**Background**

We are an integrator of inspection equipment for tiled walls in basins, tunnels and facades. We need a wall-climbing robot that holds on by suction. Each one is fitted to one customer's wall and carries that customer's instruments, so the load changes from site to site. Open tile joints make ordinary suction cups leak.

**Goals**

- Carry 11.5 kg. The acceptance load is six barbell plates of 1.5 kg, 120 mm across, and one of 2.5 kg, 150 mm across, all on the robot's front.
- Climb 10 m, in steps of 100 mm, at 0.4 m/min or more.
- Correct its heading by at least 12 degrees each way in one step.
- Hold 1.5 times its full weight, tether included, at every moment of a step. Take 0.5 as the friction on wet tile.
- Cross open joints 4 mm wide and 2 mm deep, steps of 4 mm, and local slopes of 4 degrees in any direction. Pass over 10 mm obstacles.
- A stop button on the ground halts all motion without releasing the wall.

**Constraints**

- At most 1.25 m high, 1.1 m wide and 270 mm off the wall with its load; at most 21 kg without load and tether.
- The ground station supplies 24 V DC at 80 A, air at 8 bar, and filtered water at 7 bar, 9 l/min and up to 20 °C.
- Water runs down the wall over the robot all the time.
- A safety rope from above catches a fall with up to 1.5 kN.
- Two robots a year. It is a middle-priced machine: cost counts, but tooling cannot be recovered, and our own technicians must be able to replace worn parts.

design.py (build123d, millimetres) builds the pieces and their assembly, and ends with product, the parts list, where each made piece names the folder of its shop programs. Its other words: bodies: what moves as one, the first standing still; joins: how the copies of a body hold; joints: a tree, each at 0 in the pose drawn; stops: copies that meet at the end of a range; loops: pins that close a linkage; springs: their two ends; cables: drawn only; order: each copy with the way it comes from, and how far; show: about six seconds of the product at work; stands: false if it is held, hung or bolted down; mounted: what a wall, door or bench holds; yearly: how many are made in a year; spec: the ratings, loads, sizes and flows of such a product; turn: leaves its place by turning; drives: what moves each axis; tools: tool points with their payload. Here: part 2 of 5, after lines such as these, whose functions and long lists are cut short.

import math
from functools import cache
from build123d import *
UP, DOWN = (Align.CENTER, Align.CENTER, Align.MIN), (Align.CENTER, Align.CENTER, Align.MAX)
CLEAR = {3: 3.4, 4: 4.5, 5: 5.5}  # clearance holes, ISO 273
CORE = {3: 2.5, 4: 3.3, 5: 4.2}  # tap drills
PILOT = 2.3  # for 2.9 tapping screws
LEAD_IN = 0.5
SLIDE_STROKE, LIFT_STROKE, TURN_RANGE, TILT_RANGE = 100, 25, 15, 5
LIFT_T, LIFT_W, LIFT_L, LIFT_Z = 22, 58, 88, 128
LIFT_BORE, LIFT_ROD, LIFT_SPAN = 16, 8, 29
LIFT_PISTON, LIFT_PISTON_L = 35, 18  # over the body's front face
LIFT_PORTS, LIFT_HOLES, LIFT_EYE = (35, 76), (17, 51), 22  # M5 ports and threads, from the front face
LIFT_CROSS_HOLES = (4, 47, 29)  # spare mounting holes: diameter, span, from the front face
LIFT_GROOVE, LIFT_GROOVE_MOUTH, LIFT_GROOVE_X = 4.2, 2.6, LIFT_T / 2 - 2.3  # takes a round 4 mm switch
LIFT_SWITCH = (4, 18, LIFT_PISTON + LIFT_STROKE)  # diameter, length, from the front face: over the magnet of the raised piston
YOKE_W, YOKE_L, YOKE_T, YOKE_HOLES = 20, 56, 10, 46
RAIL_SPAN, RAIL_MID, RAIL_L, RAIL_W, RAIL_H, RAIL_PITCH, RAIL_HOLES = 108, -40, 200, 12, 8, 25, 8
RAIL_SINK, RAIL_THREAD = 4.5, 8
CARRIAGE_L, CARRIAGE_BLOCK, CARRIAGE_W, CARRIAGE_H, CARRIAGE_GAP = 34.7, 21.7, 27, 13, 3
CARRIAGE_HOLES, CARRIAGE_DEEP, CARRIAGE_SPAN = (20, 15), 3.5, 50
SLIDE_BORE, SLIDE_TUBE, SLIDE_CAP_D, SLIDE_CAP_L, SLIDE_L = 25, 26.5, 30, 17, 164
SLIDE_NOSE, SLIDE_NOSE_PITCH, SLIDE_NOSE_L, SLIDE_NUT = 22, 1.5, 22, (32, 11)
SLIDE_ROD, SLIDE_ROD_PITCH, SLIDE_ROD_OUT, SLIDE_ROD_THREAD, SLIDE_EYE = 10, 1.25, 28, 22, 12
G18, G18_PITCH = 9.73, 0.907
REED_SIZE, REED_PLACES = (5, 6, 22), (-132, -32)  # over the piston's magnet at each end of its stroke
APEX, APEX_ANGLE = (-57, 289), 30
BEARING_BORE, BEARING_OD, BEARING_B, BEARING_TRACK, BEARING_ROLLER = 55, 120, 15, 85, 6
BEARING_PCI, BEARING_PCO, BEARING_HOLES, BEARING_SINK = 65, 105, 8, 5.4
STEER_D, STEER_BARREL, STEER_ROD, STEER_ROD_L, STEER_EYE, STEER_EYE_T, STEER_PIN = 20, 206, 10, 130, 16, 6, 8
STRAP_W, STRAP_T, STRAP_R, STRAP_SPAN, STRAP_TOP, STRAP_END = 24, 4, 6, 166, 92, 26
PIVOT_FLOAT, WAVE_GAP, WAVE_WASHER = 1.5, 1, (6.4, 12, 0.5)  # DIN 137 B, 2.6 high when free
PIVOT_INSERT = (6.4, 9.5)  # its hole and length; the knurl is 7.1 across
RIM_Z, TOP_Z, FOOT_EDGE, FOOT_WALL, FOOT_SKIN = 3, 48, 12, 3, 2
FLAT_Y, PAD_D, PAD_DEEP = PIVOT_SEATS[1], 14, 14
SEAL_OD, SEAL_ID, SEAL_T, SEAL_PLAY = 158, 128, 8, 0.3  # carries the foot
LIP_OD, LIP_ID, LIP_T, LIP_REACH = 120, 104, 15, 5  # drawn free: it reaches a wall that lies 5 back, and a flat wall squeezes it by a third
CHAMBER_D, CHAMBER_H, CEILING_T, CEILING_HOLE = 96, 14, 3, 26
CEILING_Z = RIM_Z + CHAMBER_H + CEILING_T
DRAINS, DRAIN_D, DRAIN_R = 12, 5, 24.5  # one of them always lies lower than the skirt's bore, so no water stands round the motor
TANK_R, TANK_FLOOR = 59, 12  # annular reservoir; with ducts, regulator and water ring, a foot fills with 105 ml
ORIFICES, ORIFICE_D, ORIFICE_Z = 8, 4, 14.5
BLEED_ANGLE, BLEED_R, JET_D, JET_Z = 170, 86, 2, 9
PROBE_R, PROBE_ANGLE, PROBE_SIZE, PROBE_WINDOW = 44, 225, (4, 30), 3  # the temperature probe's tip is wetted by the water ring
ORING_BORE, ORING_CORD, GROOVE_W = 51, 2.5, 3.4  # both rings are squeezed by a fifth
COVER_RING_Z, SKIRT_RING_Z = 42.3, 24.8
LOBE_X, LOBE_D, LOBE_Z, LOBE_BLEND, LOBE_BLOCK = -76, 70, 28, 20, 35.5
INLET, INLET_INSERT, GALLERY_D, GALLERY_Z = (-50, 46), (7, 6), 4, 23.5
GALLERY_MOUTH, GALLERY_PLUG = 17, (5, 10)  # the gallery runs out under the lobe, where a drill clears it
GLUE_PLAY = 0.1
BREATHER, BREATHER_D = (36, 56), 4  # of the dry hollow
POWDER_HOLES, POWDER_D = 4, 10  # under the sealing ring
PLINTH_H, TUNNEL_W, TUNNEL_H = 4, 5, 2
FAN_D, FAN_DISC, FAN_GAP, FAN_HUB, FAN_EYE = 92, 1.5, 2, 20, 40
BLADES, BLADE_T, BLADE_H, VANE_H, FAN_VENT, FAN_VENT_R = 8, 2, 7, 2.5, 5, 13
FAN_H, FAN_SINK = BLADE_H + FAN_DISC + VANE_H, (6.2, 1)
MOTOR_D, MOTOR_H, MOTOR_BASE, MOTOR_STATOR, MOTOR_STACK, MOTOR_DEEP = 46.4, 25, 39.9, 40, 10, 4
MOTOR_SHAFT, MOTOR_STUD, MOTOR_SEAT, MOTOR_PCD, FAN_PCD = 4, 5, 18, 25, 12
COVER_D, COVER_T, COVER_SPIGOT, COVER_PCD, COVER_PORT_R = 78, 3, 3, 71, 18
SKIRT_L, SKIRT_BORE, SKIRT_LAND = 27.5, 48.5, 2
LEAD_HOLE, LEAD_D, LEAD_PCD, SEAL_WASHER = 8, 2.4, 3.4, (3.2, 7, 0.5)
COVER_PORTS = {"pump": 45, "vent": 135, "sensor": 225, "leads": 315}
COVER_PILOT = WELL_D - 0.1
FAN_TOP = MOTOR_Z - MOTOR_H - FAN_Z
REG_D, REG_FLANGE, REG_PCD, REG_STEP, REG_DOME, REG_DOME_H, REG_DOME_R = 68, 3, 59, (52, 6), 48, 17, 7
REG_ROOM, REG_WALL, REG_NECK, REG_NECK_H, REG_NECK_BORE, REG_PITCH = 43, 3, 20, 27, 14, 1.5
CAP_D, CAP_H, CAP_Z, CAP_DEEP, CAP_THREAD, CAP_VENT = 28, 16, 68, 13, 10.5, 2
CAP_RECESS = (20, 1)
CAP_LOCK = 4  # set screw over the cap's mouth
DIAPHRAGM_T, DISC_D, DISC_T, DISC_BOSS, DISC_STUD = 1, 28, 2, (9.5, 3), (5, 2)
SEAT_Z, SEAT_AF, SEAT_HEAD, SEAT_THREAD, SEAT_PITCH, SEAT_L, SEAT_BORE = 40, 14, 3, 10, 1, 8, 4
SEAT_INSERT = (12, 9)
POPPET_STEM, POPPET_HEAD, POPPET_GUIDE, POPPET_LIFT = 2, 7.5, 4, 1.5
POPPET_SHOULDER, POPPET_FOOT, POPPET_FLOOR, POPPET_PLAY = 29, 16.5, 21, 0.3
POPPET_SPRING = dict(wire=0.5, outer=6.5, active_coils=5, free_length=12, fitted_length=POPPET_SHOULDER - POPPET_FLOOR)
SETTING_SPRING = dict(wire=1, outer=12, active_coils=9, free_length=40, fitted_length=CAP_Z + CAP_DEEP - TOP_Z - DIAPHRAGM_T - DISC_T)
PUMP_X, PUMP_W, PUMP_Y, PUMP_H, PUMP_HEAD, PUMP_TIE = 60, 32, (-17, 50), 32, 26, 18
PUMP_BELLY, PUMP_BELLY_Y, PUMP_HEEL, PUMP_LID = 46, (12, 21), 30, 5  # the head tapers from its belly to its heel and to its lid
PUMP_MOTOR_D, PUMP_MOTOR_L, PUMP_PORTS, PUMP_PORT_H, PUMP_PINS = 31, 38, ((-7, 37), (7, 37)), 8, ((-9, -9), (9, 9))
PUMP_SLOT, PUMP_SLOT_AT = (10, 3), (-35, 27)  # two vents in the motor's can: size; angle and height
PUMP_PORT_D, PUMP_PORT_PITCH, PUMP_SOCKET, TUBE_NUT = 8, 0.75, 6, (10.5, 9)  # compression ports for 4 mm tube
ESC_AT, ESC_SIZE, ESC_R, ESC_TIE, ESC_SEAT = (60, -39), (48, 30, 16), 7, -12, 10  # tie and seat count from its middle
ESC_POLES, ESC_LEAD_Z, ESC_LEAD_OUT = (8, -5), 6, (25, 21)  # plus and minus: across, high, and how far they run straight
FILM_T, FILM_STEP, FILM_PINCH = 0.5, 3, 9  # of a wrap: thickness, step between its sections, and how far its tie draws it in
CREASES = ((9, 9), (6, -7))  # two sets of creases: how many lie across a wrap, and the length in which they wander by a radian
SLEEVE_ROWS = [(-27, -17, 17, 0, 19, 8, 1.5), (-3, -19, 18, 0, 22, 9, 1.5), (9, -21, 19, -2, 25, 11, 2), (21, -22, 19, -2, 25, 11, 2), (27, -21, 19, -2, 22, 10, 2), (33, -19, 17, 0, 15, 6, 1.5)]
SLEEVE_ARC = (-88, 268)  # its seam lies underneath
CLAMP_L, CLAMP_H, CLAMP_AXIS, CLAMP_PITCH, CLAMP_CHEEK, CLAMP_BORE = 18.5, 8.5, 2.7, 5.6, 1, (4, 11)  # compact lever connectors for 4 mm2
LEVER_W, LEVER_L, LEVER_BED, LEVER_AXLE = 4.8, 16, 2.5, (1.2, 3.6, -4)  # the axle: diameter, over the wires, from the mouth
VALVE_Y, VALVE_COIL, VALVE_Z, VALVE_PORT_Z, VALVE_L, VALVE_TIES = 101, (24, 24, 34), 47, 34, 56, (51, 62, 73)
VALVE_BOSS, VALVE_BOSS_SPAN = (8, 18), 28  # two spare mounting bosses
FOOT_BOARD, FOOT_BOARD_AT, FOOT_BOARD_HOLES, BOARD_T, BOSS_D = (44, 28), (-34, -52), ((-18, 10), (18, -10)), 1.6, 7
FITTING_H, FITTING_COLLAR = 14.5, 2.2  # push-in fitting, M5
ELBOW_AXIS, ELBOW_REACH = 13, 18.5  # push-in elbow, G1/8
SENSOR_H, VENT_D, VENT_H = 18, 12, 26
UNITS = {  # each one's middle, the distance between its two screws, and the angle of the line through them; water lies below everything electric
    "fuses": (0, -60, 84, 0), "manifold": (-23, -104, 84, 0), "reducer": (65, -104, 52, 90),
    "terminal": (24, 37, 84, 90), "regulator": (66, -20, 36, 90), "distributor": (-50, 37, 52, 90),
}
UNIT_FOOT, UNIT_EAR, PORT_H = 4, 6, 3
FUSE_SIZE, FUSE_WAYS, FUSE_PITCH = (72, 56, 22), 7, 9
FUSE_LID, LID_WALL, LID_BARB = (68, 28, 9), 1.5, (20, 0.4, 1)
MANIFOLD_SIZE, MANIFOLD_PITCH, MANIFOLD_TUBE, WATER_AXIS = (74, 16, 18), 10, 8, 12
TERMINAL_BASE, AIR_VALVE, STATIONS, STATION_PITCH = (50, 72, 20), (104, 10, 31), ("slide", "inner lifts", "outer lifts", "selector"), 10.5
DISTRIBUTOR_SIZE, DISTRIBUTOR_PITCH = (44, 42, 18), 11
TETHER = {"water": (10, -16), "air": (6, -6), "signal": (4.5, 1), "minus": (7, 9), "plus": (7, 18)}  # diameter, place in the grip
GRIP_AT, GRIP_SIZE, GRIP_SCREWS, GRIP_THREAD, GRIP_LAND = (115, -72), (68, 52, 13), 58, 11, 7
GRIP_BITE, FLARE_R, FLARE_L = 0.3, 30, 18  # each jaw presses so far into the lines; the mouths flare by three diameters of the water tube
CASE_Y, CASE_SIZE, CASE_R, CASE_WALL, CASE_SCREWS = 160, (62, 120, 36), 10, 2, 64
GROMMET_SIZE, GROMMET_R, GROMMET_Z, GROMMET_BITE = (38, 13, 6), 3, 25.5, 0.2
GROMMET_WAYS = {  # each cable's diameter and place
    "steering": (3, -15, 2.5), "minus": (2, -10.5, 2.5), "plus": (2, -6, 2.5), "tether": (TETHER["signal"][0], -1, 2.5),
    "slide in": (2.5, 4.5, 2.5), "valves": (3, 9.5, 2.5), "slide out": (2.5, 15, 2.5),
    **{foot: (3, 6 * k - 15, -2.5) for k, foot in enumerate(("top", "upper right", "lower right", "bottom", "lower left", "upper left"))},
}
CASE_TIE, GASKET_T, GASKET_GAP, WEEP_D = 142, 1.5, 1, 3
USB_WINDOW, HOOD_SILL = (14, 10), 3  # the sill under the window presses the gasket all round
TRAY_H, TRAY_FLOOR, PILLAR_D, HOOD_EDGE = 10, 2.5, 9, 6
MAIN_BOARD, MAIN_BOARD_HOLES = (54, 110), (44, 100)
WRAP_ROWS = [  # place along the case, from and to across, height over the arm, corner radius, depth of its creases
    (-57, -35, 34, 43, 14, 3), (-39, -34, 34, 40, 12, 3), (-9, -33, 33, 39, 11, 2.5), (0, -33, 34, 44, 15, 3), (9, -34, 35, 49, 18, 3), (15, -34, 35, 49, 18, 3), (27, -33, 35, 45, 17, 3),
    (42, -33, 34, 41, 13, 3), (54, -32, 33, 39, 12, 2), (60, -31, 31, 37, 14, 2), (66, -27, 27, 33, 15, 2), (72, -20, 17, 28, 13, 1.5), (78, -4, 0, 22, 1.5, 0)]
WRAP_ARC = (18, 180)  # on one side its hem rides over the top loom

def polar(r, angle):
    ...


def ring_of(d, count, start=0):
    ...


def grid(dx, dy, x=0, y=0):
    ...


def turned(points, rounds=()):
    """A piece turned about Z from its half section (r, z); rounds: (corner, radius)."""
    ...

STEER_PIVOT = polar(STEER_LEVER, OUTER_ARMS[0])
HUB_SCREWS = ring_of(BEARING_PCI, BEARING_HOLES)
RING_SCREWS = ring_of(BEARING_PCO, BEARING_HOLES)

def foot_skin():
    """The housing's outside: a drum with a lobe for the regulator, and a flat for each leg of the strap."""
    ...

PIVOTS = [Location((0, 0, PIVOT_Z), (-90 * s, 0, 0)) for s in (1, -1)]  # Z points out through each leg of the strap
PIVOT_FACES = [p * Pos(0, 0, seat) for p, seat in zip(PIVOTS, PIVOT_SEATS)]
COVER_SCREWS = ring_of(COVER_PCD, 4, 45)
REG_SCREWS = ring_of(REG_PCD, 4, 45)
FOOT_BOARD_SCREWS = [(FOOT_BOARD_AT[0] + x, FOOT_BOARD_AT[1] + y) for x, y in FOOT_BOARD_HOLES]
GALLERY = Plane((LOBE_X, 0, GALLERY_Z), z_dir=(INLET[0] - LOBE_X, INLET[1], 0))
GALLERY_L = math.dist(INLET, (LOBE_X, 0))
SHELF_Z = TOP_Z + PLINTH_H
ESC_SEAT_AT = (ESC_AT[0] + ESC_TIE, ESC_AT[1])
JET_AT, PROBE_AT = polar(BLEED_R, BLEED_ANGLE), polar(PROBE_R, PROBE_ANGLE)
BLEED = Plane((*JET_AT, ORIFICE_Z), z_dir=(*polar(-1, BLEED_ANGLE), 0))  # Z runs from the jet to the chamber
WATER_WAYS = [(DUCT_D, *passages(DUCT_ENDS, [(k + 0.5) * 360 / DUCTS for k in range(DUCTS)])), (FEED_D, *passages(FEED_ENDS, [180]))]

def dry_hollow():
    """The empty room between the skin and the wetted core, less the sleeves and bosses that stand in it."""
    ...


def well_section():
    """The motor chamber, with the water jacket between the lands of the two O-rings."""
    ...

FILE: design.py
def make_foot_housing():
    """Water runs from the inlet by the gallery to the poppet, and on by feed, jacket, ducts, reservoir and orifices to the chamber; it leaves under the lip and by the bleed."""
    (insert_d, insert_l), valve_room = SEAT_INSERT, SEAT_THREAD - SEAT_PITCH
    insert_r, tank_in = (insert_d + GLUE_PLAY) / 2, CHAMBER_D / 2 + FOOT_WALL
    with BuildPart() as foot:
        add(foot_skin())
        with Locations(GALLERY):
            Cylinder(GALLERY_D / 2 + FOOT_WALL, GALLERY_MOUTH, align=DOWN)
        add(dry_hollow(), mode=Mode.SUBTRACT)
        with Locations((*BREATHER, TOP_Z)):
            Cylinder(BREATHER_D / 2, 2 * FOOT_WALL, align=DOWN, mode=Mode.SUBTRACT)
        with PolarLocations((SEAL_OD + SEAL_ID) / 4, POWDER_HOLES, 180 / POWDER_HOLES):
            Cylinder(POWDER_D / 2, TANK_FLOOR, align=UP, mode=Mode.SUBTRACT)
        # suction chamber, motor chamber with its drains, and the grooves of sealing ring and lip
        with Locations((0, 0, RIM_Z)):
            Cylinder(CHAMBER_D / 2, CHAMBER_H, align=UP, mode=Mode.SUBTRACT)
            Cylinder(CEILING_HOLE / 2, TOP_Z, align=UP, mode=Mode.SUBTRACT)
            with PolarLocations(DRAIN_R, DRAINS):
                Cylinder(DRAIN_D / 2, TOP_Z, align=UP, mode=Mode.SUBTRACT)
        add(turned(well_section()), mode=Mode.SUBTRACT)
        for outside, inside, floor in ((SEAL_OD, SEAL_ID, SEAL_T), (LIP_OD, LIP_ID, LIP_T - LIP_REACH)):
            with BuildSketch():
                Circle(outside / 2 + SEAL_PLAY)
                Circle(inside / 2 - SEAL_PLAY, mode=Mode.SUBTRACT)
            extrude(amount=floor, mode=Mode.SUBTRACT)
        with Locations(*[(x, y, TOP_Z) for x, y in COVER_SCREWS]):
            Cylinder(4 / 2, 7.5, align=DOWN, mode=Mode.SUBTRACT)  # M3 inserts
        # reservoir, with its ducts and orifices
        add(turned([(tank_in, TANK_FLOOR), (TANK_R, TANK_FLOOR), (TANK_R, CEILING_Z), (tank_in, CEILING_Z)]), mode=Mode.SUBTRACT)
        for d, starts, length in WATER_WAYS:
            with Locations(*starts):
                Cylinder(d / 2, length, align=UP, mode=Mode.SUBTRACT)
        with Locations(*[Rot(0, 0, (k + 0.5) * 360 / ORIFICES) * Location((CHAMBER_D / 2 + FOOT_WALL / 2, 0, ORIFICE_Z), (0, 90, 0)) for k in range(ORIFICES)]):
            Cylinder(ORIFICE_D / 2, 2 * FOOT_WALL, mode=Mode.SUBTRACT)
        # bleed: a pipe from the chamber's rim across reservoir and hollow to its jet under the lobe
        with Locations(BLEED):
            Cylinder(ORIFICE_D / 2 + FOOT_SKIN, BLEED_R - CHAMBER_D / 2 - 1, align=UP)
        with Locations((*JET_AT, ORIFICE_Z)):
            Cylinder(ORIFICE_D / 2 + FOOT_WALL, 2 * (ORIFICE_Z - JET_Z))
            Cylinder(JET_D / 2, ORIFICE_Z, align=DOWN, mode=Mode.SUBTRACT)
        with Locations(BLEED.offset(-JET_D)):
            Cylinder(ORIFICE_D / 2, BLEED_R - CHAMBER_D / 2 + 2 * JET_D, align=UP, mode=Mode.SUBTRACT)
        # well of the temperature probe, which stands on its shoulder
        with Locations((*PROBE_AT, TOP_Z)):
            CounterBoreHole(PROBE_WINDOW / 2, (PROBE_SIZE[0] + GLUE_PLAY) / 2, PROBE_SIZE[1])
        # regulator: diaphragm room, valve room, poppet guide and the gallery from the inlet
        with Locations((LOBE_X, 0, 0)):
            add(turned([(0, TOP_Z), (REG_ROOM / 2, TOP_Z), (REG_ROOM / 2, SEAT_Z), (insert_r, SEAT_Z), (insert_r, SEAT_Z - insert_l),
                        (valve_room / 2, SEAT_Z - insert_l), (valve_room / 2, POPPET_FLOOR), (POPPET_GUIDE / 2 + POPPET_PLAY, POPPET_FLOOR),
                        (POPPET_GUIDE / 2 + POPPET_PLAY, POPPET_FOOT - POPPET_LIFT), (0, POPPET_FOOT - POPPET_LIFT)]), mode=Mode.SUBTRACT)
            with Locations(*[(x, y, TOP_Z) for x, y in REG_SCREWS]):
                Cylinder(PILOT / 2, 11, align=DOWN, mode=Mode.SUBTRACT)
        with Locations(GALLERY.offset(-GALLERY_MOUTH)):
            Cylinder(GALLERY_D / 2, GALLERY_MOUTH + GALLERY_L, align=UP, mode=Mode.SUBTRACT)
            Cylinder((GALLERY_PLUG[0] + GLUE_PLAY) / 2, GALLERY_PLUG[1], align=UP, mode=Mode.SUBTRACT)
        with Locations((*INLET, TOP_Z)):
            Cylinder(5 / 2, TOP_Z - GALLERY_Z + GALLERY_D / 2 + 1, align=DOWN, mode=Mode.SUBTRACT)
            Cylinder((INLET_INSERT[0] + GLUE_PLAY) / 2, INLET_INSERT[1], align=DOWN, mode=Mode.SUBTRACT)
        # pivots: the locating leg rides up the pad's cone, and both inserts are set flush
        with Locations(PIVOTS[0] * Pos(0, 0, FLAT_Y)):
            Cone(PAD_D / 2 + PIVOT_FLOAT, PAD_D / 2, PIVOT_FLOAT, align=UP)
        with Locations(*PIVOT_FACES):
            Cylinder(PIVOT_INSERT[0] / 2, PIVOT_INSERT[1] + 1.5, align=DOWN, mode=Mode.SUBTRACT)
        # plinths of pump and speed controller, each with a tunnel for its tie
        with Locations((PUMP_X, (PUMP_Y[0] + PUMP_HEAD) / 2, SHELF_Z)):
            Box(PUMP_W, PUMP_HEAD - PUMP_Y[0], PLINTH_H + FOOT_WALL - 1, align=DOWN)
        with Locations((*ESC_SEAT_AT, SHELF_Z)):
            Box(ESC_SEAT, ESC_SIZE[1], PLINTH_H + FOOT_WALL - 1, align=DOWN)
        with Locations((PUMP_X, PUMP_TIE, TOP_Z)):
            Box(PUMP_W, TUNNEL_W, TUNNEL_H, align=UP, mode=Mode.SUBTRACT)
        with Locations((*ESC_SEAT_AT, TOP_Z)):
            Box(TUNNEL_W, ESC_SIZE[1], TUNNEL_H, align=UP, mode=Mode.SUBTRACT)
        with Locations(*[(PUMP_X + x, y, SHELF_Z) for x, y in PUMP_PINS]):
            Cone(1.5, 1.2, 3, align=UP)
        # bosses of the board
        with Locations(*[(x, y, SHELF_Z) for x, y in FOOT_BOARD_SCREWS]):
            Cylinder(BOSS_D / 2, PLINTH_H + 1, align=DOWN)
            Cylinder(PILOT / 2, 9.5, align=DOWN, mode=Mode.SUBTRACT)
    return foot.part


def make_sealing_ring():
    with BuildPart() as ring:
        Cylinder(SEAL_OD / 2, SEAL_T, align=UP)
        Hole(SEAL_ID / 2)
    return ring.part


def make_sealing_lip():
    with BuildPart() as lip:
        Cylinder(LIP_OD / 2, LIP_T, align=UP)
        Hole(LIP_ID / 2)
    return lip.part


FAN_SCREWS, FAN_VENTS = ring_of(FAN_PCD, 4), ring_of(2 * FAN_VENT_R, 4, 45)


def fan_blades():
    with BuildSketch() as sketch:
        with PolarLocations((FAN_D + FAN_EYE) / 4, BLADES):
            SlotOverall((FAN_D - FAN_EYE) / 2 - 0.4, BLADE_T)
    return sketch.sketch


def make_fan():
    """Radial blades toward the wall and back vanes 1 mm under the ceiling turn the water on both sides of the disc, at 0.83 and 0.86 of its speed.

    At 72 rev/s the ring holds 90 kPa between r 46 and r 29 in front, r 30 behind. Vents, drains and motor lie in the dry core inside it.
    """
    with BuildPart() as fan:
        extrude(fan_blades(), FAN_H)
        with Locations((0, 0, BLADE_H)):
            Cylinder(FAN_D / 2, FAN_DISC, align=UP)
            Cylinder(FAN_HUB / 2, FAN_TOP - BLADE_H, align=UP)
        Hole(MOTOR_SHAFT / 2 + 0.05)
        with Locations(*[Location((x, y, BLADE_H), (180, 0, 0)) for x, y in FAN_SCREWS]):
            CounterBoreHole(CLEAR[3] / 2, FAN_SINK[0] / 2, FAN_SINK[1])
        with Locations(*FAN_VENTS):
            Hole(FAN_VENT / 2)
    return fan.part


MOTOR_SCREWS = ring_of(MOTOR_PCD, 4)
PORT_AT = {name: polar(COVER_PORT_R, angle) for name, angle in COVER_PORTS.items()}
LOW_GROOVE, HIGH_GROOVE = ((z - TOP_Z - GROOVE_W / 2, z - TOP_Z + GROOVE_W / 2) for z in (SKIRT_RING_Z, COVER_RING_Z))
SKIRT_GROOVES = (LOW_GROOVE, (LOW_GROOVE[1] + SKIRT_LAND, HIGH_GROOVE[0] - SKIRT_LAND), HIGH_GROOVE)  # O-ring, water, O-ring


def cover_section():
    skirt, root, bore, rim, c = COVER_PILOT / 2, ORING_BORE / 2, SKIRT_BORE / 2, COVER_D / 2, LEAD_IN
    grooves = [corner for low, high in SKIRT_GROOVES for corner in ((skirt, low), (root, low), (root, high), (skirt, high))]
    return [(0, -COVER_SPIGOT), (bore, -COVER_SPIGOT), (bore, -SKIRT_L), (skirt - c, -SKIRT_L), (skirt, c - SKIRT_L), *grooves, (skirt, 0),
            (rim - c, 0), (rim, c), (rim, COVER_T - c), (rim - c, COVER_T), (0, COVER_T)]


SHAFT_ROOM = (9, 1.5)  # over the motor shaft's turning end


def make_motor_cover():
    """The motor shares the vacuum and its spray, without a shaft seal; its 35 W of heat pass down the skirt into the jacket's water."""
    with BuildPart() as cover:
        add(turned(cover_section()))
        with Locations((0, 0, -COVER_SPIGOT)):
            Cylinder(SHAFT_ROOM[0] / 2, SHAFT_ROOM[1], align=UP, mode=Mode.SUBTRACT)
        with Locations(*COVER_SCREWS, *MOTOR_SCREWS):
            Hole(CLEAR[3] / 2)
        with Locations(PORT_AT["pump"], PORT_AT["vent"], PORT_AT["sensor"]):
            Hole(5 / 2)  # M5
        with Locations(PORT_AT["leads"]):
            Hole(LEAD_HOLE / 2)
    return cover.part


REG_RELIEF = (17.6, 3)
CAP_SCREW = Location((-CAP_D / 2, 0, CAP_LOCK), (0, -90, 0))


def make_regulator_cover():
    (step_d, step_h), (relief_d, relief_w), neck, room_h = REG_STEP, REG_RELIEF, REG_NECK / 2, REG_DOME_H - REG_WALL
    with BuildPart() as cover:
        add(turned([(REG_ROOM / 2, 0), (REG_D / 2, 0), (REG_D / 2, REG_FLANGE), (step_d / 2, REG_FLANGE), (step_d / 2, step_h), (REG_DOME / 2, step_h),
                    (REG_DOME / 2, REG_DOME_H), (relief_d / 2, REG_DOME_H), (relief_d / 2, REG_DOME_H + relief_w), (neck, REG_DOME_H + relief_w),
                    (neck, REG_NECK_H - 1.2), (neck - 1.2, REG_NECK_H), (REG_NECK_BORE / 2, REG_NECK_H), (REG_NECK_BORE / 2, room_h), (REG_ROOM / 2, room_h)],
                   [((REG_DOME / 2, REG_DOME_H), REG_DOME_R), ((REG_ROOM / 2, room_h), REG_DOME_R - REG_WALL)]))
        with Locations(*REG_SCREWS):
            Hole(CLEAR[3] / 2)
    return cover.part


def make_regulator_cap():
    """Sets the spring by 2 mm, or 1.5 kPa, each way, and a set screw locks it; the vent keeps the diaphragm's back at atmospheric pressure."""
    core = (REG_NECK - REG_PITCH) / 2
    with BuildPart() as cap:
        add(turned([(REG_NECK / 2, 0), (CAP_D / 2 - 0.5, 0), (CAP_D / 2, 0.5), (CAP_D / 2, CAP_H - 1.5), (CAP_D / 2 - 1.5, CAP_H), (CAP_VENT / 2, CAP_H), (CAP_VENT / 2, CAP_DEEP),
                    (core, CAP_DEEP), (core, CAP_THREAD), (REG_NECK / 2, CAP_THREAD)]))
        with Locations((0, 0, CAP_H)):
            Cylinder(CAP_RECESS[0] / 2, CAP_RECESS[1], align=DOWN, mode=Mode.SUBTRACT)
        with Locations(CAP_SCREW):
            Cylinder(3 / 2, CAP_D / 2, align=DOWN, mode=Mode.SUBTRACT)  # M3
    return cap.part


def make_diaphragm():
    with BuildPart() as sheet:
        Cylinder(REG_D / 2, DIAPHRAGM_T, align=UP)
        Hole(DISC_STUD[0] / 2)
        with Locations(*REG_SCREWS):
            Hole(CLEAR[3] / 2)
    return sheet.part


def make_diaphragm_disc():
    (boss_d, boss_h), (stud_d, stud_h) = DISC_BOSS, DISC_STUD
    return turned([(0, -stud_h), (stud_d / 2 - 0.3, -stud_h), (stud_d / 2, 0.3 - stud_h), (stud_d / 2, 0), (DISC_D / 2, 0), (DISC_D / 2, DISC_T), (boss_d / 2, DISC_T),
                   (boss_d / 2, DISC_T + boss_h - 0.5), (boss_d / 2 - 0.5, DISC_T + boss_h), (0, DISC_T + boss_h)])


SEAT_RELIEF = (8.4, 2)


def make_valve_seat():
    relief_d, relief_w = SEAT_RELIEF
    with BuildPart() as seat:
        with BuildSketch():
            RegularPolygon(SEAT_AF / 2, 6, major_radius=False)
        extrude(amount=SEAT_HEAD)
        add(turned([(0, 0), (relief_d / 2, 0), (relief_d / 2, -relief_w), (SEAT_THREAD / 2, -relief_w), (SEAT_THREAD / 2, 0.8 - SEAT_L), (SEAT_THREAD / 2 - 0.8, -SEAT_L), (0, -SEAT_L)]))
        Hole(SEAT_BORE / 2)
    return seat.part


def poppet_section():
    """A 90 degree cone that closes on the seat's bore; the stem reaches the diaphragm disc."""
    shut, stem, head, guide, top, c = SEAT_Z - SEAT_L, POPPET_STEM / 2, POPPET_HEAD / 2, POPPET_GUIDE / 2, TOP_Z + DIAPHRAGM_T - DISC_STUD[1], 0.3
    return [(0, POPPET_FOOT), (guide - c, POPPET_FOOT), (guide, POPPET_FOOT + c), (guide, POPPET_SHOULDER), (head, POPPET_SHOULDER), (head, shut - head + SEAT_BORE / 2),
            (stem, shut + SEAT_BORE / 2 - stem), (stem, top - c), (stem - c, top), (0, top)]


def make_poppet():
    return turned(poppet_section())


def coil_spring(wire, outer, fitted_length, **_):
    return turned([(outer / 2 - wire, 0), (outer / 2, 0), (outer / 2, fitted_length), (outer / 2 - wire, fitted_length)])


def make_poppet_spring():
    return coil_spring(**POPPET_SPRING)


def make_setting_spring():
    return coil_spring(**SETTING_SPRING)


# ---------------------------------------------------------------- boards, controller case, tether grip

BOARD_HOLE, BOARD_R = 3.2, 3
MAIN_SCREWS = grid(*MAIN_BOARD_HOLES)


def bare_board(size, holes, radius):
    with BuildPart() as board:
        with BuildSketch():
            RectangleRounded(*size, radius)
            with Locations(*holes):
                Circle(BOARD_HOLE / 2, mode=Mode.SUBTRACT)
        extrude(amount=BOARD_T)
    return board.part


def make_foot_board():
    return bare_board(FOOT_BOARD, FOOT_BOARD_HOLES, BOARD_R)


def make_controller_board():
    return bare_board(MAIN_BOARD, MAIN_SCREWS, 2 * BOARD_R)


def make_controller_tray():
    w, l, _ = CASE_SIZE
    with BuildPart() as tray:
        with BuildSketch():
            RectangleRounded(w, l, CASE_R)
        extrude(amount=TRAY_H)
        with BuildSketch(Plane.XY.offset(TRAY_FLOOR)):
            RectangleRounded(w - 2 * CASE_WALL, l - 2 * CASE_WALL, CASE_R - CASE_WALL)
        extrude(amount=TRAY_H, mode=Mode.SUBTRACT)
        with Locations(*[(x, y, TRAY_H) for x, y in MAIN_SCREWS]):
            Cylinder(BOSS_D / 2, TRAY_H - 1, align=DOWN)
            Cylinder(PILOT / 2, TRAY_H - 1, align=DOWN, mode=Mode.SUBTRACT)
        with GridLocations(0, CASE_SCREWS, 1, 2):
            Hole(CLEAR[4] / 2)
        with Locations(Location((0, -l / 2, TRAY_FLOOR + WEEP_D / 2 + 0.5), (90, 0, 0))):
            Cylinder(WEEP_D / 2, 4 * CASE_WALL, mode=Mode.SUBTRACT)  # weep hole in the lower end
    return tray.part


def make_hood_gasket():
    """Drawn free; the hood squeezes it by a third."""
    w, l, _ = CASE_SIZE
    with BuildPart() as gasket:
        with BuildSketch():
            RectangleRounded(w, l, CASE_R)
            RectangleRounded(w - 2 * CASE_WALL, l - 2 * CASE_WALL, CASE_R - CASE_WALL, mode=Mode.SUBTRACT)
        extrude(amount=GASKET_T)
    return gasket.part


PILLAR_FLOOR = 3.5
GROMMET = Plane((0, CASE_WALL - CASE_SIZE[1] / 2, GROMMET_Z), x_dir=(1, 0, 0), z_dir=(0, -1, 0))  # on the inside of the hood's lower end


def make_controller_hood():
    """Its pillars clamp the board; the cables leave downward through the grommet, and a rubber plug shuts the programming window above."""
    w, l, h = CASE_SIZE
    with BuildPart() as hood:
        with BuildSketch(Plane.XY.offset(TRAY_H + GASKET_GAP)):
            RectangleRounded(w, l, CASE_R)
        extrude(amount=h - TRAY_H - GASKET_GAP)
        fillet(hood.edges().group_by(Axis.Z)[-1], HOOD_EDGE)
        with BuildPart(mode=Mode.SUBTRACT) as room:
            with BuildSketch(Plane.XY.offset(TRAY_H)):
                RectangleRounded(w - 2 * CASE_WALL, l - 2 * CASE_WALL, CASE_R - CASE_WALL)
            extrude(amount=h - TRAY_H - CASE_WALL)
            fillet(room.edges().group_by(Axis.Z)[-1], HOOD_EDGE - CASE_WALL)
            with Locations(*[(x, y, TRAY_H + BOARD_T) for x, y in MAIN_SCREWS]):
                Cylinder(PILLAR_D / 2, h, align=UP, mode=Mode.SUBTRACT)
        with Locations(*MAIN_SCREWS):
            Hole(CLEAR[3] / 2)
        with Locations(*[(x, y, TRAY_H + BOARD_T + PILLAR_FLOOR) for x, y in MAIN_SCREWS]):
            Cylinder(6.4 / 2, h, align=UP, mode=Mode.SUBTRACT)
        with Locations((0, l / 2, TRAY_H + HOOD_SILL)):
            Box(USB_WINDOW[0], 4 * CASE_WALL, USB_WINDOW[1], align=UP, mode=Mode.SUBTRACT)
        wide, high, deep = GROMMET_SIZE
        with BuildSketch(GROMMET):
            RectangleRounded(wide + 2 * CASE_WALL, high + 2 * CASE_WALL, GROMMET_R + CASE_WALL)
        extrude(amount=deep)
        with BuildSketch(GROMMET.offset(-1)):
            RectangleRounded(wide, high, GROMMET_R)
        extrude(amount=deep + 1, mode=Mode.SUBTRACT)
    return hood.part


GROMMET_RIM = (GROMMET_SIZE[0] + 2 * GROMMET_BITE, GROMMET_SIZE[1] + 2 * GROMMET_BITE, GROMMET_R + GROMMET_BITE)


def make_cable_grommet():
    """Drawn free; it is pressed into the hood's collar, and grips and seals each cable. The cables are threaded through before they get their plugs."""
    with BuildPart() as grommet:
        with BuildSketch():
            RectangleRounded(*GROMMET_RIM)
        extrude(amount=GROMMET_SIZE[2])
        for d, x, y in GROMMET_WAYS.values():
            with Locations((x, y)):
                Hole(d / 2 - GROMMET_BITE)
    return grommet.part


def flared_bore(d):
    """Along Y through the grip, with a trumpet at each end."""
    r, end = d / 2 - GRIP_BITE, GRIP_SIZE[1] / 2
    mouth = r + FLARE_R - math.sqrt(FLARE_R ** 2 - FLARE_L ** 2)
    with BuildPart() as bore:
        with BuildSketch():
            with BuildLine():
                Polyline((mouth, end), (0, end), (0, -end), (mouth, -end))
                RadiusArc((mouth, -end), (r, FLARE_L - end), FLARE_R)
                Line((r, FLARE_L - end), (r, end - FLARE_L))
                RadiusArc((r, end - FLARE_L), (mouth, end), FLARE_R)
            make_face()
        revolve(axis=Axis.Y)
    return bore.part


def make_tether_grip():
    """One of two equal jaws; z = 0 is the face between them."""
    with BuildPart() as jaw:
        Box(*GRIP_SIZE, align=UP)
        fillet(jaw.edges().filter_by(Axis.Z), 4)
        for d, x in TETHER.values():
            with Locations(Location((x, 0, 0), (0, 90, 0))):
                add(flared_bore(d), mode=Mode.SUBTRACT)
        with GridLocations(GRIP_SCREWS, 0, 2, 1):
            Hole(CLEAR[4] / 2)
    return jaw.part


# ---------------------------------------------------------------- bought units

def make_lift_cylinder():
    """The rods leave by the face z = 0; the ports face -Y, the mounting threads -X."""
    cross_d, cross_span, cross_z = LIFT_CROSS_HOLES
    with BuildPart() as body:
        with BuildSketch() as section:
            Rectangle(LIFT_T, LIFT_W)
            chamfer(section.vertices().group_by(Axis.X)[-1], 1)
            with Locations((LIFT_T / 2, 0)):
                Rectangle(4, LIFT_GROOVE_MOUTH, mode=Mode.SUBTRACT)  # sensor grooves
            with Locations((LIFT_GROOVE_X, 0)):
                Circle(LIFT_GROOVE / 2, mode=Mode.SUBTRACT)
            with Locations((6, LIFT_W / 2), (-6, LIFT_W / 2)):
                Rectangle(2.5, 4, mode=Mode.SUBTRACT)
        extrude(amount=LIFT_L)
        with GridLocations(0, LIFT_SPAN, 1, 2):
            Cylinder(LIFT_ROD / 2 + 0.03, LIFT_PISTON, align=UP, mode=Mode.SUBTRACT)
            with Locations((0, 0, LIFT_PISTON - 0.05)):
                Cylinder(LIFT_BORE / 2, LIFT_PISTON_L + LIFT_STROKE + 0.1, align=UP, mode=Mode.SUBTRACT)
            with Locations((0, 0, LIFT_L)):
                Cone(LIFT_BORE / 2, LIFT_BORE / 2 + 1.5, 4, align=DOWN, mode=Mode.SUBTRACT)  # sunk end plugs
        with Locations(*[Location((0, -LIFT_W / 2, z), (-90, 0, 0)) for z in LIFT_PORTS]):
            Cylinder(5 / 2, 5, align=UP, mode=Mode.SUBTRACT)
            Cylinder(1, 8, align=UP, mode=Mode.SUBTRACT)
        with Locations(Location((0, LIFT_W / 2, LIFT_EYE), (90, 0, 0))):
            Cylinder(5 / 2, 8, align=UP, mode=Mode.SUBTRACT)
        with Locations(*[Location((-LIFT_T / 2, 0, z), (0, 90, 0)) for z in LIFT_HOLES]):
            Cylinder(5 / 2, 13, align=UP, mode=Mode.SUBTRACT)
            Hole(CORE[4] / 2)
        with Locations(*[Location((0, y, cross_z), (0, 90, 0)) for y in in_row(2, cross_span)]):
            Hole(cross_d / 2)
    return body.part


def make_lift_switch():
    d, length, _ = LIFT_SWITCH
    return turned([(0, 0), (d / 2 - 0.3, 0), (d / 2, 0.3), (d / 2, length - 0.3), (d / 2 - 0.3, length), (0, length)])


def make_lift_rods():
    with BuildPart() as rods:
        with GridLocations(0, LIFT_SPAN, 1, 2):
            with Locations((0, 0, LIFT_PISTON)):
                Cylinder(LIFT_BORE / 2 - 0.04, LIFT_PISTON_L, align=UP)
                Cylinder(LIFT_ROD / 2, LIFT_PISTON + LIFT_Z - STRAP_TOP - YOKE_T, align=DOWN)
        with Locations((0, 0, STRAP_TOP - LIFT_Z)):
            Box(YOKE_W, YOKE_L, YOKE_T, align=UP)
            with GridLocations(0, YOKE_HOLES, 1, 2):
                Cylinder(4 / 2, YOKE_T, align=UP, mode=Mode.SUBTRACT)
    return rods.part


SLIDE_PORTS = (-SLIDE_CAP_L / 2, SLIDE_CAP_L / 2 - SLIDE_L)


def make_slide_cylinder():
    """The shoulder lies on z = 0, the rod points to +Z, the ports face +X."""
    with BuildPart() as body:
        with Locations(*[(0, 0, z) for z in SLIDE_PORTS]):
            Cylinder(SLIDE_CAP_D / 2, SLIDE_CAP_L)
        chamfer(body.edges().filter_by(GeomType.CIRCLE), 0.5)
        Cylinder(SLIDE_TUBE / 2, SLIDE_L, align=DOWN)
        Cylinder(SLIDE_NOSE / 2, SLIDE_NOSE_L, align=UP)
        chamfer(body.edges().group_by(Axis.Z)[-1], 0.9)
        with Locations((0, 0, -SLIDE_L)):
            Box(16, 2 * SLIDE_EYE, SLIDE_EYE, align=DOWN)
        with Locations(Location((0, 0, -SLIDE_L - SLIDE_EYE), (0, 90, 0))):
            Cylinder(SLIDE_EYE, 16)
            Cylinder(4, 16, mode=Mode.SUBTRACT)
        with Locations((0, 0, -SLIDE_L / 2)):
            Cylinder(SLIDE_BORE / 2, SLIDE_L - 2 * SLIDE_CAP_L, mode=Mode.SUBTRACT)
        with Locations((0, 0, -SLIDE_CAP_L)):
            Cylinder(SLIDE_ROD / 2 + 0.05, SLIDE_L, align=UP, mode=Mode.SUBTRACT)
        with Locations(*[Location((SLIDE_CAP_D / 2, 0, z), (0, 90, 0)) for z in SLIDE_PORTS]):
            Cylinder(G18 / 2, 7, align=DOWN, mode=Mode.SUBTRACT)
    return body.part


def make_slide_rod():
    """Drawn in."""
    low, tip = SLIDE_CAP_L - SLIDE_L + 0.05, SLIDE_ROD_OUT + SLIDE_ROD_THREAD
    high, rod, piston = -SLIDE_CAP_L - SLIDE_STROKE - 0.05, SLIDE_ROD / 2, SLIDE_BORE / 2 - 0.05
    return turned([(0, low), (piston, low), (piston, high), (rod, high), (rod, tip - 0.75), (rod - 0.75, tip), (0, tip)])


def make_reed_switch():
    """Lies on the barrel, in the cylinder's frame."""
    with BuildPart() as switch:
        with Locations((SLIDE_TUBE / 2, 0)):
            Box(*REED_SIZE, align=(Align.MIN, Align.CENTER, Align.CENTER))
    return switch.part


def rail_bar(length, play):
    w, h = RAIL_W / 2 + play, RAIL_H
    side = [(w, -play), (w, h * 0.45), (w - 1, h * 0.58), (w - 1, h * 0.68), (w, h * 0.8), (w, h + play)]
    with BuildPart() as bar:
        with BuildSketch(Plane.XZ):
            Polygon(*side, *[(-x, z) for x, z in side[::-1]], align=None)
        extrude(amount=length / 2, both=True)
    return bar.part


def make_rail():
    with BuildPart() as rail:
        add(rail_bar(RAIL_L, 0))
        with Locations((0, 0, RAIL_H)):
            with GridLocations(0, RAIL_PITCH, 1, RAIL_HOLES):
                CounterBoreHole(3.5 / 2, 3, RAIL_SINK)
    return rail.part


def make_carriage():
    high = CARRIAGE_H - CARRIAGE_GAP
    with BuildPart() as carriage:
        with Locations((0, 0, CARRIAGE_GAP)):
            Box(CARRIAGE_W, CARRIAGE_BLOCK, high, align=UP)
            Box(CARRIAGE_W - 1, CARRIAGE_L, high - 0.5, align=UP)  # end caps with wipers
        add(rail_bar(CARRIAGE_L, 0.1), mode=Mode.SUBTRACT)
        with Locations(*[(x, y, CARRIAGE_H) for x, y in grid(*CARRIAGE_HOLES)]):
            Cylinder(3 / 2, CARRIAGE_DEEP, align=DOWN, mode=Mode.SUBTRACT)
    return carriage.part

def make_bearing_outer_ring():
    p, h, c, r = BEARING_TRACK / 2 + 0.25, BEARING_ROLLER * math.sqrt(0.5), BEARING_B / 2, BEARING_OD / 2
    with BuildPart() as ring:
        add(turned([(p, 0), (r - 0.6, 0), (r, 0.6), (r, BEARING_B - 0.6), (r - 0.6, BEARING_B), (p, BEARING_B), (p, c + h), (p + h, c), (p, c - h)]))
        with Locations(*[(x, y, BEARING_B) for x, y in RING_SCREWS]):
            CounterBoreHole(CLEAR[5] / 2, 9.5 / 2, BEARING_SINK)
    return ring.part


def make_bearing_inner_ring():
    p, h, c, r = BEARING_TRACK / 2, BEARING_ROLLER * math.sqrt(0.5), BEARING_B / 2, BEARING_BORE / 2
    with BuildPart() as ring:
        add(turned([(r, 0.75), (r + 0.75, 0), (p - 0.25, 0), (p - 0.25, c - h), (p, c - h), (p + h, c), (p, c + h), (p - 0.25, c + h), (p - 0.25, BEARING_B),
                    (r + 0.75, BEARING_B), (r, BEARING_B - 0.75)]))
        with Locations(*HUB_SCREWS):
            Hole(5 / 2)
    return ring.part


ALONG_X = Rot(0, 90, 0)
STEER_L = math.dist(STEER_PIVOT, APEX)


def steer_eye(reach):
    with BuildPart() as eye:
        with BuildSketch():
            Circle(STEER_EYE / 2)
            with Locations((reach / 2, 0)):
                Rectangle(abs(reach), STEER_ROD - 2)
        extrude(amount=STEER_EYE_T / 2, both=True)
        Hole(STEER_PIN / 2)
        chamfer(eye.edges().filter_by(lambda e: e.geom_type == GeomType.CIRCLE and abs(e.radius - STEER_PIN / 2) < 0.01), 0.4)
    return eye.part


def make_steering_barrel():
    """The rear eye is at the origin, the barrel lies along +X."""
    r, bore, rear = STEER_D / 2, STEER_ROD / 2 + 0.05, 11
    with BuildPart() as barrel:
        add(ALONG_X * turned([(0, rear), (r - 1, rear), (r, rear + 1), (r, STEER_BARREL - 6), (r - 0.5, STEER_BARREL - 6), (r - 0.5, STEER_BARREL - 5), (r, STEER_BARREL - 5),
                              (r, STEER_BARREL - 1), (r - 1, STEER_BARREL), (bore, STEER_BARREL), (bore, STEER_BARREL - 110), (0, STEER_BARREL - 110)]))
        add(steer_eye(rear + 1))
    return barrel.part


def make_steering_rod():
    with BuildPart() as rod:
        with Locations(Pos(-10, 0) * ALONG_X):
            Cylinder(STEER_ROD / 2, STEER_ROD_L, align=DOWN)
        add(steer_eye(-11))
    return rod.part


def make_motor_base():
    """The mounting face is z = 0; the windings sit on the bearing tube."""
    with BuildPart() as base:
        with BuildSketch():
            Circle(MOTOR_BASE / 2)
            with PolarLocations(MOTOR_BASE / 2, 4, 45):
                Circle(7, mode=Mode.SUBTRACT)
        extrude(amount=MOTOR_DEEP)
        Cylinder(8, MOTOR_H - 4, align=UP)
        with Locations(*MOTOR_SCREWS):
            Hole(3 / 2)
        with Locations((0, 0, 13)):
            Cylinder(MOTOR_STATOR / 2, MOTOR_STACK)
            Cylinder(MOTOR_STATOR / 2 - 1, MOTOR_STACK + 6)
            with PolarLocations(MOTOR_STATOR * 0.42, 12):
                Box(12, 1.6, MOTOR_STACK + 6, mode=Mode.SUBTRACT)  # between 12 coils
        Hole(4.1)
    return base.part


def make_motor_bell():
    r, gap = MOTOR_D / 2, MOTOR_STATOR / 2 + 0.25
    with BuildPart() as bell:
        add(turned([(0, 0.5), (4, 0.5), (4, MOTOR_H - 3.5), (MOTOR_SEAT / 2, MOTOR_H - 3.5), (MOTOR_SEAT / 2, MOTOR_H - 2.5), (gap, MOTOR_H - 2.5), (gap, MOTOR_DEEP + 0.5),
                    (r, MOTOR_DEEP + 0.5), (r, MOTOR_H - 1.6), (r - 0.6, MOTOR_H - 1), (MOTOR_SEAT / 2, MOTOR_H - 1), (MOTOR_SEAT / 2, MOTOR_H), (MOTOR_SHAFT / 2, MOTOR_H),
                    (MOTOR_SHAFT / 2, MOTOR_H + MOTOR_STUD - 0.4), (MOTOR_SHAFT / 2 - 0.4, MOTOR_H + MOTOR_STUD), (0, MOTOR_H + MOTOR_STUD)]))
        with PolarLocations(14.5, 6, 30):
            Hole(4.5)  # windows between the spokes
        with Locations(*[(x, y, MOTOR_H) for x, y in FAN_SCREWS]):
            Cylinder(3 / 2, 3.5, align=DOWN, mode=Mode.SUBTRACT)
    return bell.part


def make_pump_head():
    """Crank case and diaphragm head; the motor's axis is Z."""
    (heel, end), lid = PUMP_Y, PUMP_Y[1] - PUMP_LID
    side = [(PUMP_HEEL / 2, heel), *[(PUMP_BELLY / 2, y) for y in PUMP_BELLY_Y], (PUMP_W / 2, end)]
    with BuildPart() as pump:
        with BuildSketch() as plan:
            Polygon(*side, *[(-x, y) for x, y in side[::-1]], align=None)
            fillet(plan.vertices().group_by(Axis.Y)[0], 4)
        extrude(amount=PUMP_H)
        chamfer([edge for edge in pump.edges().filter_by(Plane.XY) if edge.center().Y < lid], 1)
        for y in (PUMP_HEAD + 2, lid):  # joints of the stacked casings
            wide = PUMP_W + (PUMP_BELLY - PUMP_W) * (end - y) / (end - PUMP_BELLY_Y[1])
            with BuildSketch(Plane.XZ.offset(-y)):
                with Locations((0, PUMP_H / 2)):
                    Rectangle(2 * PUMP_W, 2 * PUMP_H)
                    Rectangle(wide - 1.6, PUMP_H - 1.6, mode=Mode.SUBTRACT)
            extrude(amount=0.4, both=True, mode=Mode.SUBTRACT)
        with Locations(*[Location((x, PUMP_Y[1], z), (-90, 0, 0)) for x, z in grid(PUMP_W - 8, PUMP_H - 8, 0, PUMP_H / 2)]):
            Cylinder(2.5, 1.5, align=UP)  # heads of its four screws
            with Locations((0, 0, 1.5), Location((0, 0, 1.5), (0, 0, 90))):
                Box(3, 0.7, 1, align=DOWN, mode=Mode.SUBTRACT)
        with BuildSketch(Plane.XZ.offset(-PUMP_Y[1])):  # sunk panel of the cover
            with Locations((0, PUMP_H / 2)):
                Rectangle(PUMP_W - 4, PUMP_H - 4)
                with GridLocations(PUMP_W - 6, PUMP_H - 6, 2, 2):
                    RectangleRounded(10, 10, 3, mode=Mode.SUBTRACT)
        extrude(amount=0.6, mode=Mode.SUBTRACT)
        with Locations(*[(x, y, PUMP_H) for x, y in PUMP_PORTS]):
            Cylinder(PUMP_PORT_D / 2, PUMP_PORT_H, align=UP)
            Cylinder(1.25, 2 * PUMP_PORT_H, mode=Mode.SUBTRACT)
            with Locations((0, 0, PUMP_PORT_H)):
                Cylinder(2.1, PUMP_SOCKET, align=DOWN, mode=Mode.SUBTRACT)
        with Locations(*PUMP_PINS):
            Cylinder(1.7, 4, align=UP, mode=Mode.SUBTRACT)
    return pump.part


def make_tube_nut():
    """Closes a pump port's collet on the tube; z = 0 is the port's end."""
    (d, h), port = TUBE_NUT, PUMP_PORT_D / 2
    with BuildPart() as nut:
        add(turned([(port, -PUMP_SOCKET), (d / 2, -PUMP_SOCKET), (d / 2, h - PUMP_SOCKET - 1), (d / 2 - 1, h - PUMP_SOCKET), (2.1, h - PUMP_SOCKET), (2.1, 0), (port, 0)]))
        with Locations((0, 0, -PUMP_SOCKET)):
            with PolarLocations(d / 2, 6, 30):
                Box(1, 1.2, h - 2, align=UP)  # ribs for the fingers
    return nut.part


PUMP_TAGS = ((0, -10), (0, 10))


def make_pump_motor():
    r, top = PUMP_MOTOR_D / 2, PUMP_MOTOR_L
    with BuildPart() as motor:
        add(turned([(0, 0), (r, 0), (r, top - 0.5), (r - 0.5, top), (r - 1.5, top), (r - 1.5, top - 1), (5.5, top - 1), (5.5, top + 2), (4.5, top + 3), (1.5, top + 3), (1.5, top + 4), (0, top + 4)]))
        with Locations(*[(x, y, top - 1) for x, y in PUMP_TAGS]):
            Box(2.8, 0.6, 5, align=UP)
        with Locations((0, 0, top - 1)):
            with PolarLocations(r - 4, 2, 30):
                Cylinder(1.2, 0.5, align=UP)  # rivets of the end cap
        with Locations((0, 0, PUMP_SLOT_AT[1])):
            with PolarLocations(r, 2, PUMP_SLOT_AT[0]):
                Box(5, *PUMP_SLOT, mode=Mode.SUBTRACT)
    return motor.part


def make_speed_controller():
    length, w, h, r = ESC_SIZE[0], ESC_SIZE[1] - 2 * FILM_T, ESC_SIZE[2] - 2 * FILM_T, ESC_R - FILM_T
    with BuildPart() as esc:
        with BuildSketch(Plane.YZ.offset(4 - length / 2)):  # heat sink
            with Locations((0, ESC_SIZE[2] / 2)):
                RectangleRounded(w, h, r)
            with Locations((0, ESC_SIZE[2])):
                with GridLocations(4, 0, 5, 1):
                    Rectangle(2, 8, mode=Mode.SUBTRACT)
        extrude(amount=length - 20)
        with BuildPart() as board:  # potted
            with Locations((0, 0, ESC_LEAD_Z)):
                Box(length, w - 3, 8)
            fillet(board.edges(), 3)
        with Locations(*[Location((length / 2 - 8, s * 6, h - 4), (0, 90, 0)) for s in (-1, 1)]):
            Cylinder(4.5, 13)  # capacitors
    return esc.part


def wrap_section(plane, arc, along, x0, x1, y0, y1, radius, crease):
    """A strip of film along `arc` of a rectangle with round corners. Creases stand out from it, except underneath."""
    middle, a, b, outside, inside = Vector(x0 + x1, y0 + y1) / 2, (x1 - x0) / 2, (y1 - y0) / 2, [], []
    shares = [k / 48 for k in range(49)]
    for share in shares:
        angle = arc[0] + (arc[1] - arc[0]) * share
        x, y = polar(1 / max(map(abs, polar(1, angle))), angle)
        core = Vector(max(radius - a, min(a * x, a - radius)), max(radius - b, min(b * y, b - radius)))
        out = (Vector(a * x, b * y) - core).normalized()
        wave = sum(1 + math.sin(count * math.tau * share + along / wander) for count, wander in CREASES) / 4
        outside.append(middle + core + out * (radius + crease * wave * min(1, 1 + out.Y)))
        inside.append(outside[-1] - out * FILM_T)
    with BuildSketch(plane.offset(along)) as section:
        with BuildLine():
            add([Edge.make_spline(points, parameters=shares) for points in (outside, inside)])
            Line(outside[0], inside[0])
            Line(outside[-1], inside[-1])
        make_face()
    return section.sketch


def film_wrap(plane, rows, arc, waist):
    """Loose film through its rows, which its tie draws in to the row `waist`."""
    sections = []
    for along in range(rows[0][0], rows[-1][0] + 1, FILM_STEP):
        before, after = next(pair for pair in zip(rows, rows[1:]) if along <= pair[1][0])
        share, slack = (along - before[0]) / (after[0] - before[0]), 1 - math.exp(-abs((along - waist[0]) / FILM_PINCH) ** 3)
        sizes = [tight + (u + (v - u) * share - tight) * slack for tight, u, v in zip(waist, before, after)]
        sections.append(wrap_section(plane, arc, along, *sizes[1:]))
    with BuildPart() as wrap:
        loft(sections, clean=False)
    return wrap.part


def make_controller_sleeve():
    """A loose sleeve of clear film; the leads leave by its two mouths."""
    _, w, h = ESC_SIZE
    return film_wrap(Plane.YZ, SLEEVE_ROWS, SLEEVE_ARC, (ESC_TIE, -w / 2, w / 2, 0, h, ESC_R, 0))


def make_controller_wrap():
    """A soft bag over the controller's case sheds the water that runs from the top foot; it is open below, where the cables leave."""
    half, high, across = CASE_SIZE[0] / 2 + FILM_T, CASE_SIZE[2] + FILM_T, Plane((0, 0, 0), x_dir=(-1, 0, 0), z_dir=(0, 1, 0))
    rows = [(y, x0, x1, -z, z, *rest) for y, x0, x1, z, *rest in WRAP_ROWS]
    return film_wrap(across, rows, WRAP_ARC, (CASE_TIE - CASE_Y, -half, half, -high, high, HOOD_EDGE + FILM_T, 0))


AXLE_AT = Location((LEVER_AXLE[1], 0, LEVER_AXLE[2]), (90, 0, 0))


def make_lever_connector(ways):
    """The wires go in from +Z, in a row along Y; the levers lie toward +X."""
    back, front, wide = -CLAMP_AXIS, CLAMP_H - CLAMP_AXIS - 1, ways * CLAMP_PITCH
    with BuildPart() as clamp:
        with BuildSketch(Plane.XZ) as side:
            Polygon((back, 0), (back, -CLAMP_L), (LEVER_BED + 0.5, -CLAMP_L), (front, -CLAMP_L / 2), (front, 0), align=None)
            fillet(side.vertices(), 1.5)
        extrude(amount=wide / 2 + CLAMP_CHEEK, both=True)
        with GridLocations(0, CLAMP_PITCH, 1, ways):
            Cylinder(CLAMP_BORE[0] / 2, CLAMP_BORE[1], align=DOWN, mode=Mode.SUBTRACT)
            with Locations((LEVER_BED, 0)):
                Box(CLAMP_H, LEVER_W, LEVER_L, align=(Align.MIN, Align.CENTER, Align.MAX), mode=Mode.SUBTRACT)
        with Locations(AXLE_AT):
            Cylinder(LEVER_AXLE[0] / 2, wide, mode=Mode.SUBTRACT)
    return clamp.part


def make_connector_levers(ways):
    top = CLAMP_H - CLAMP_AXIS
    with BuildPart() as levers:
        with BuildSketch(*[Plane.XZ.offset(y) for y in in_row(ways, CLAMP_PITCH)]) as side:
            Polygon((LEVER_BED, -0.5), (LEVER_BED, 3 - LEVER_L), (top - 1.6, -LEVER_L), (top, -LEVER_L), (top, -0.5), align=None)
            fillet(side.vertices().sort_by_distance((top, 0, 0))[0], 3)
            fillet(side.vertices().group_by(Axis.Y)[0], 0.7)
        extrude(amount=LEVER_W / 2, both=True)
        with Locations(AXLE_AT):
            Cylinder(LEVER_AXLE[0] / 2, ways * CLAMP_PITCH)
    return levers.part


def make_water_valve():
    """The ports lie along X; the core tube stands along Z."""
    top = VALVE_Z + VALVE_COIL[2] - 0.2
    with BuildPart() as valve:
        add(turned([(0, 24), (7, 24), (11, 26), (11, VALVE_Z - 4), (12, VALVE_Z - 4), (12, VALVE_Z), (4, VALVE_Z), (4, top), (2, top), (2, top - 5), (0, top - 5)]))
        with Locations(*[(x, 0, VALVE_PORT_Z - VALVE_BOSS[1]) for x in in_row(2, VALVE_BOSS_SPAN)]):
            Cylinder(VALVE_BOSS[0] / 2, VALVE_BOSS[1], align=UP)
            Cylinder(PILOT / 2, VALVE_BOSS[1] / 2, align=UP, mode=Mode.SUBTRACT)
        with Locations(Pos(0, 0, VALVE_PORT_Z) * ALONG_X):
            Cylinder(7, VALVE_L)
            Cylinder(2.1, VALVE_L, mode=Mode.SUBTRACT)
            with Locations((0, 0, VALVE_L / 2), (0, 0, -VALVE_L / 2)):
                Cylinder(3, 12, mode=Mode.SUBTRACT)
    return valve.part


def make_valve_coil():
    w, l, h = VALVE_COIL
    back = VALVE_Y - STRAP_SPAN / 2
    with BuildPart() as coil:
        with Locations((0, (l / 2 - back) / 2, VALVE_Z)):
            Box(w, l / 2 + back, h, align=UP)
        fillet(coil.edges().filter_by(Axis.Z), 2)
        chamfer(coil.edges().group_by(Axis.Z)[-1], 1)
        Cylinder(4.05, VALVE_Z + h, align=UP, mode=Mode.SUBTRACT)
    return coil.part


def make_valve_cap():
    return turned([(0, -4), (2, -4), (2, 0), (5, 0), (5, 1), (4, 2), (0, 2)])


def make_fitting():
    with BuildPart() as body:
        add(turned([(1.25, -4), (2.02, -4), (2.5, -3.52), (2.5, 0), (4.9, 0), (4.9, FITTING_H - 0.6), (4.3, FITTING_H), (3, FITTING_H), (3, FITTING_H - 6), (2.1, FITTING_H - 6),
                    (2.1, 1.7), (1.25, 1.7)]))
        with BuildSketch():
            RegularPolygon(5, 6, major_radius=False)
            Circle(3, mode=Mode.SUBTRACT)
        extrude(amount=4)
    return body.part


def make_collar():
    """The release collar of a push-in port for 4 mm tube."""
    low, top = FITTING_H - 4.5, FITTING_H + FITTING_COLLAR
    return turned([(2.1, low), (2.95, low), (2.95, top - 1.1), (4, top - 1.1), (4, top - 0.3), (3.7, top), (2.1, top)])


def make_elbow():
    """The thread points to -Z, the tube goes in from +X."""
    with BuildPart() as elbow:
        with BuildSketch():
            RegularPolygon(6.5, 6, major_radius=False)
        extrude(amount=5)
        Cylinder(G18 / 2, 6, align=DOWN)
        Cylinder(5, ELBOW_AXIS + 5, align=UP)
        with Locations(Pos(0, 0, ELBOW_AXIS) * ALONG_X):
            Cylinder(4.8, ELBOW_REACH, align=UP)
            Cylinder(2.1, ELBOW_REACH, align=UP, mode=Mode.SUBTRACT)
        Cylinder(1.4, 2 * ELBOW_AXIS, mode=Mode.SUBTRACT)
    return elbow.part


LEAD_WAYS = ring_of(LEAD_PCD, 3, 75)


def make_lead_bush():
    """The motor's three leads are potted in it, and it in the cover."""
    r, low = LEAD_HOLE / 2, -COVER_T - COVER_SPIGOT
    with BuildPart() as bush:
        add(turned([(0, low), (r, low), (r, 0), (r + 1.2, 0), (r + 0.7, 1.5), (0, 1.5)]))
        with Locations(*LEAD_WAYS):
            Hole(LEAD_D / 2)
    return bush.part


def make_blanking_plug():
    """z = 0 is the wall's outside; its neck is drawn free, 0.2 over the window."""
    wide, high = USB_WINDOW
    with BuildPart() as plug:
        with BuildSketch():
            RectangleRounded(wide + 3, high + 3, 1.5)
        extrude(amount=1.5)
        Box(wide + 0.2, high + 0.2, CASE_WALL, align=DOWN)
    return plug.part


def make_vent_valve():
    with BuildPart() as valve:
        with BuildSketch():
            RegularPolygon(5, 6, major_radius=False)
        extrude(amount=4)
        Cylinder(2.5, 5, align=DOWN)
        with Locations((0, 0, 4)):
            Cylinder(VENT_D / 2, VENT_H - 4, align=UP)
        chamfer(valve.edges().group_by(Axis.Z)[-1], 1)
    return valve.part


def make_vacuum_sensor():
    with BuildPart() as sensor:
        with BuildSketch():
            RegularPolygon(4, 6, major_radius=False)
        extrude(amount=5)
        Cylinder(2.5, 4, align=DOWN)
        with Locations((0, 0, 5)):
            Box(7, 7, SENSOR_H - 5, align=UP)
    return sensor.part


def in_row(count, pitch):
    return [(k - (count - 1) / 2) * pitch for k in range(count)]


def make_temperature_probe():
    (d, length), c = PROBE_SIZE, 0.3
    return turned([(0, 0), (d / 2, 0), (d / 2, c - length), (d / 2 - c, -length), (0, -length)])


def flanged_unit(name, size):
    _, _, span, angle = UNITS[name]
    with BuildPart() as unit:
        with BuildSketch():
            RectangleRounded(span + 2 * UNIT_EAR, 2 * UNIT_EAR + 2, 4, rotation=angle)
            with PolarLocations(span / 2, 2, angle):
                Circle(CLEAR[4] / 2, mode=Mode.SUBTRACT)
        extrude(amount=UNIT_FOOT)
        Box(*size, align=UP)
    return unit.part


def with_ports(body, ports):
    """The body with a push-in port at each (x, y, z, tube), facing +Z."""
    with BuildPart() as unit:
        add(body)
        for *spot, tube in ports:
            with Locations(tuple(spot)):
                Cylinder(tube / 2 + 2, PORT_H, align=UP)
                Cylinder(tube / 2 + 0.1, 20, mode=Mode.SUBTRACT)
    return unit.part


FUSE_XS, FUSE_ROWS, FUSE_STUDS = in_row(FUSE_WAYS, FUSE_PITCH), (21, -21), (-12, 12)
MANIFOLD_XS, DISTRIBUTOR_XS, STATION_YS = in_row(6, MANIFOLD_PITCH), in_row(4, DISTRIBUTOR_PITCH), in_row(len(STATIONS), STATION_PITCH)


def lid_seat(play):
    """The collar that the fuse box's lid snaps over."""
    (w, l), (barb_w, barb, barb_h) = (s - 2 * LID_WALL - 0.1 + play for s in FUSE_LID[:2]), LID_BARB
    with BuildPart() as collar:
        with BuildSketch():
            RectangleRounded(w, l, LID_WALL)
        extrude(amount=3)
        with Locations((0, 0, 2)):
            Box(barb_w + play, l + 2 * barb, barb_h + play)
    return collar.part


def make_fuse_block():
    """Seven fused ways on one long side, their returns on the other, two studs for the tether at the end; each lead enters through a seal."""
    w, _, h = FUSE_SIZE
    with BuildPart() as block:
        add(flanged_unit("fuses", FUSE_SIZE))
        with Locations(*[(x, 0, h) for x in FUSE_XS]):
            Box(4, 19, 6, align=UP)  # blade fuses
        with Locations((0, 0, h)):
            add(lid_seat(0))
        with Locations(*[(x, y, h) for x in FUSE_XS for y in FUSE_ROWS]):
            Cylinder(2.2, 8, align=DOWN, mode=Mode.SUBTRACT)
        with Locations(*[Pos(-w / 2, y * 1.5, h / 2 + 3) * ALONG_X for y in FUSE_STUDS]):
            Cylinder(3.7, 10, align=UP, mode=Mode.SUBTRACT)
    return block.part


def make_fuse_lid():
    w, l, h = FUSE_LID
    with BuildPart() as lid:
        Box(w, l, h, align=UP)
        fillet(lid.edges().filter_by(Axis.Z), 2 * LID_WALL)
        offset(amount=-LID_WALL, openings=lid.faces().sort_by(Axis.Z)[0])
        add(lid_seat(0.1), mode=Mode.SUBTRACT)
    return lid.part


def make_water_manifold():
    w, _, h = MANIFOLD_SIZE
    with BuildPart() as block:
        add(with_ports(flanged_unit("manifold", MANIFOLD_SIZE), [(x, 0, h, 4) for x in MANIFOLD_XS]))
        with Locations(Pos(-w / 2, 0, WATER_AXIS) * ALONG_X):
            Cylinder(MANIFOLD_TUBE / 2 + 0.1, w - 6, align=UP, mode=Mode.SUBTRACT)
    return block.part
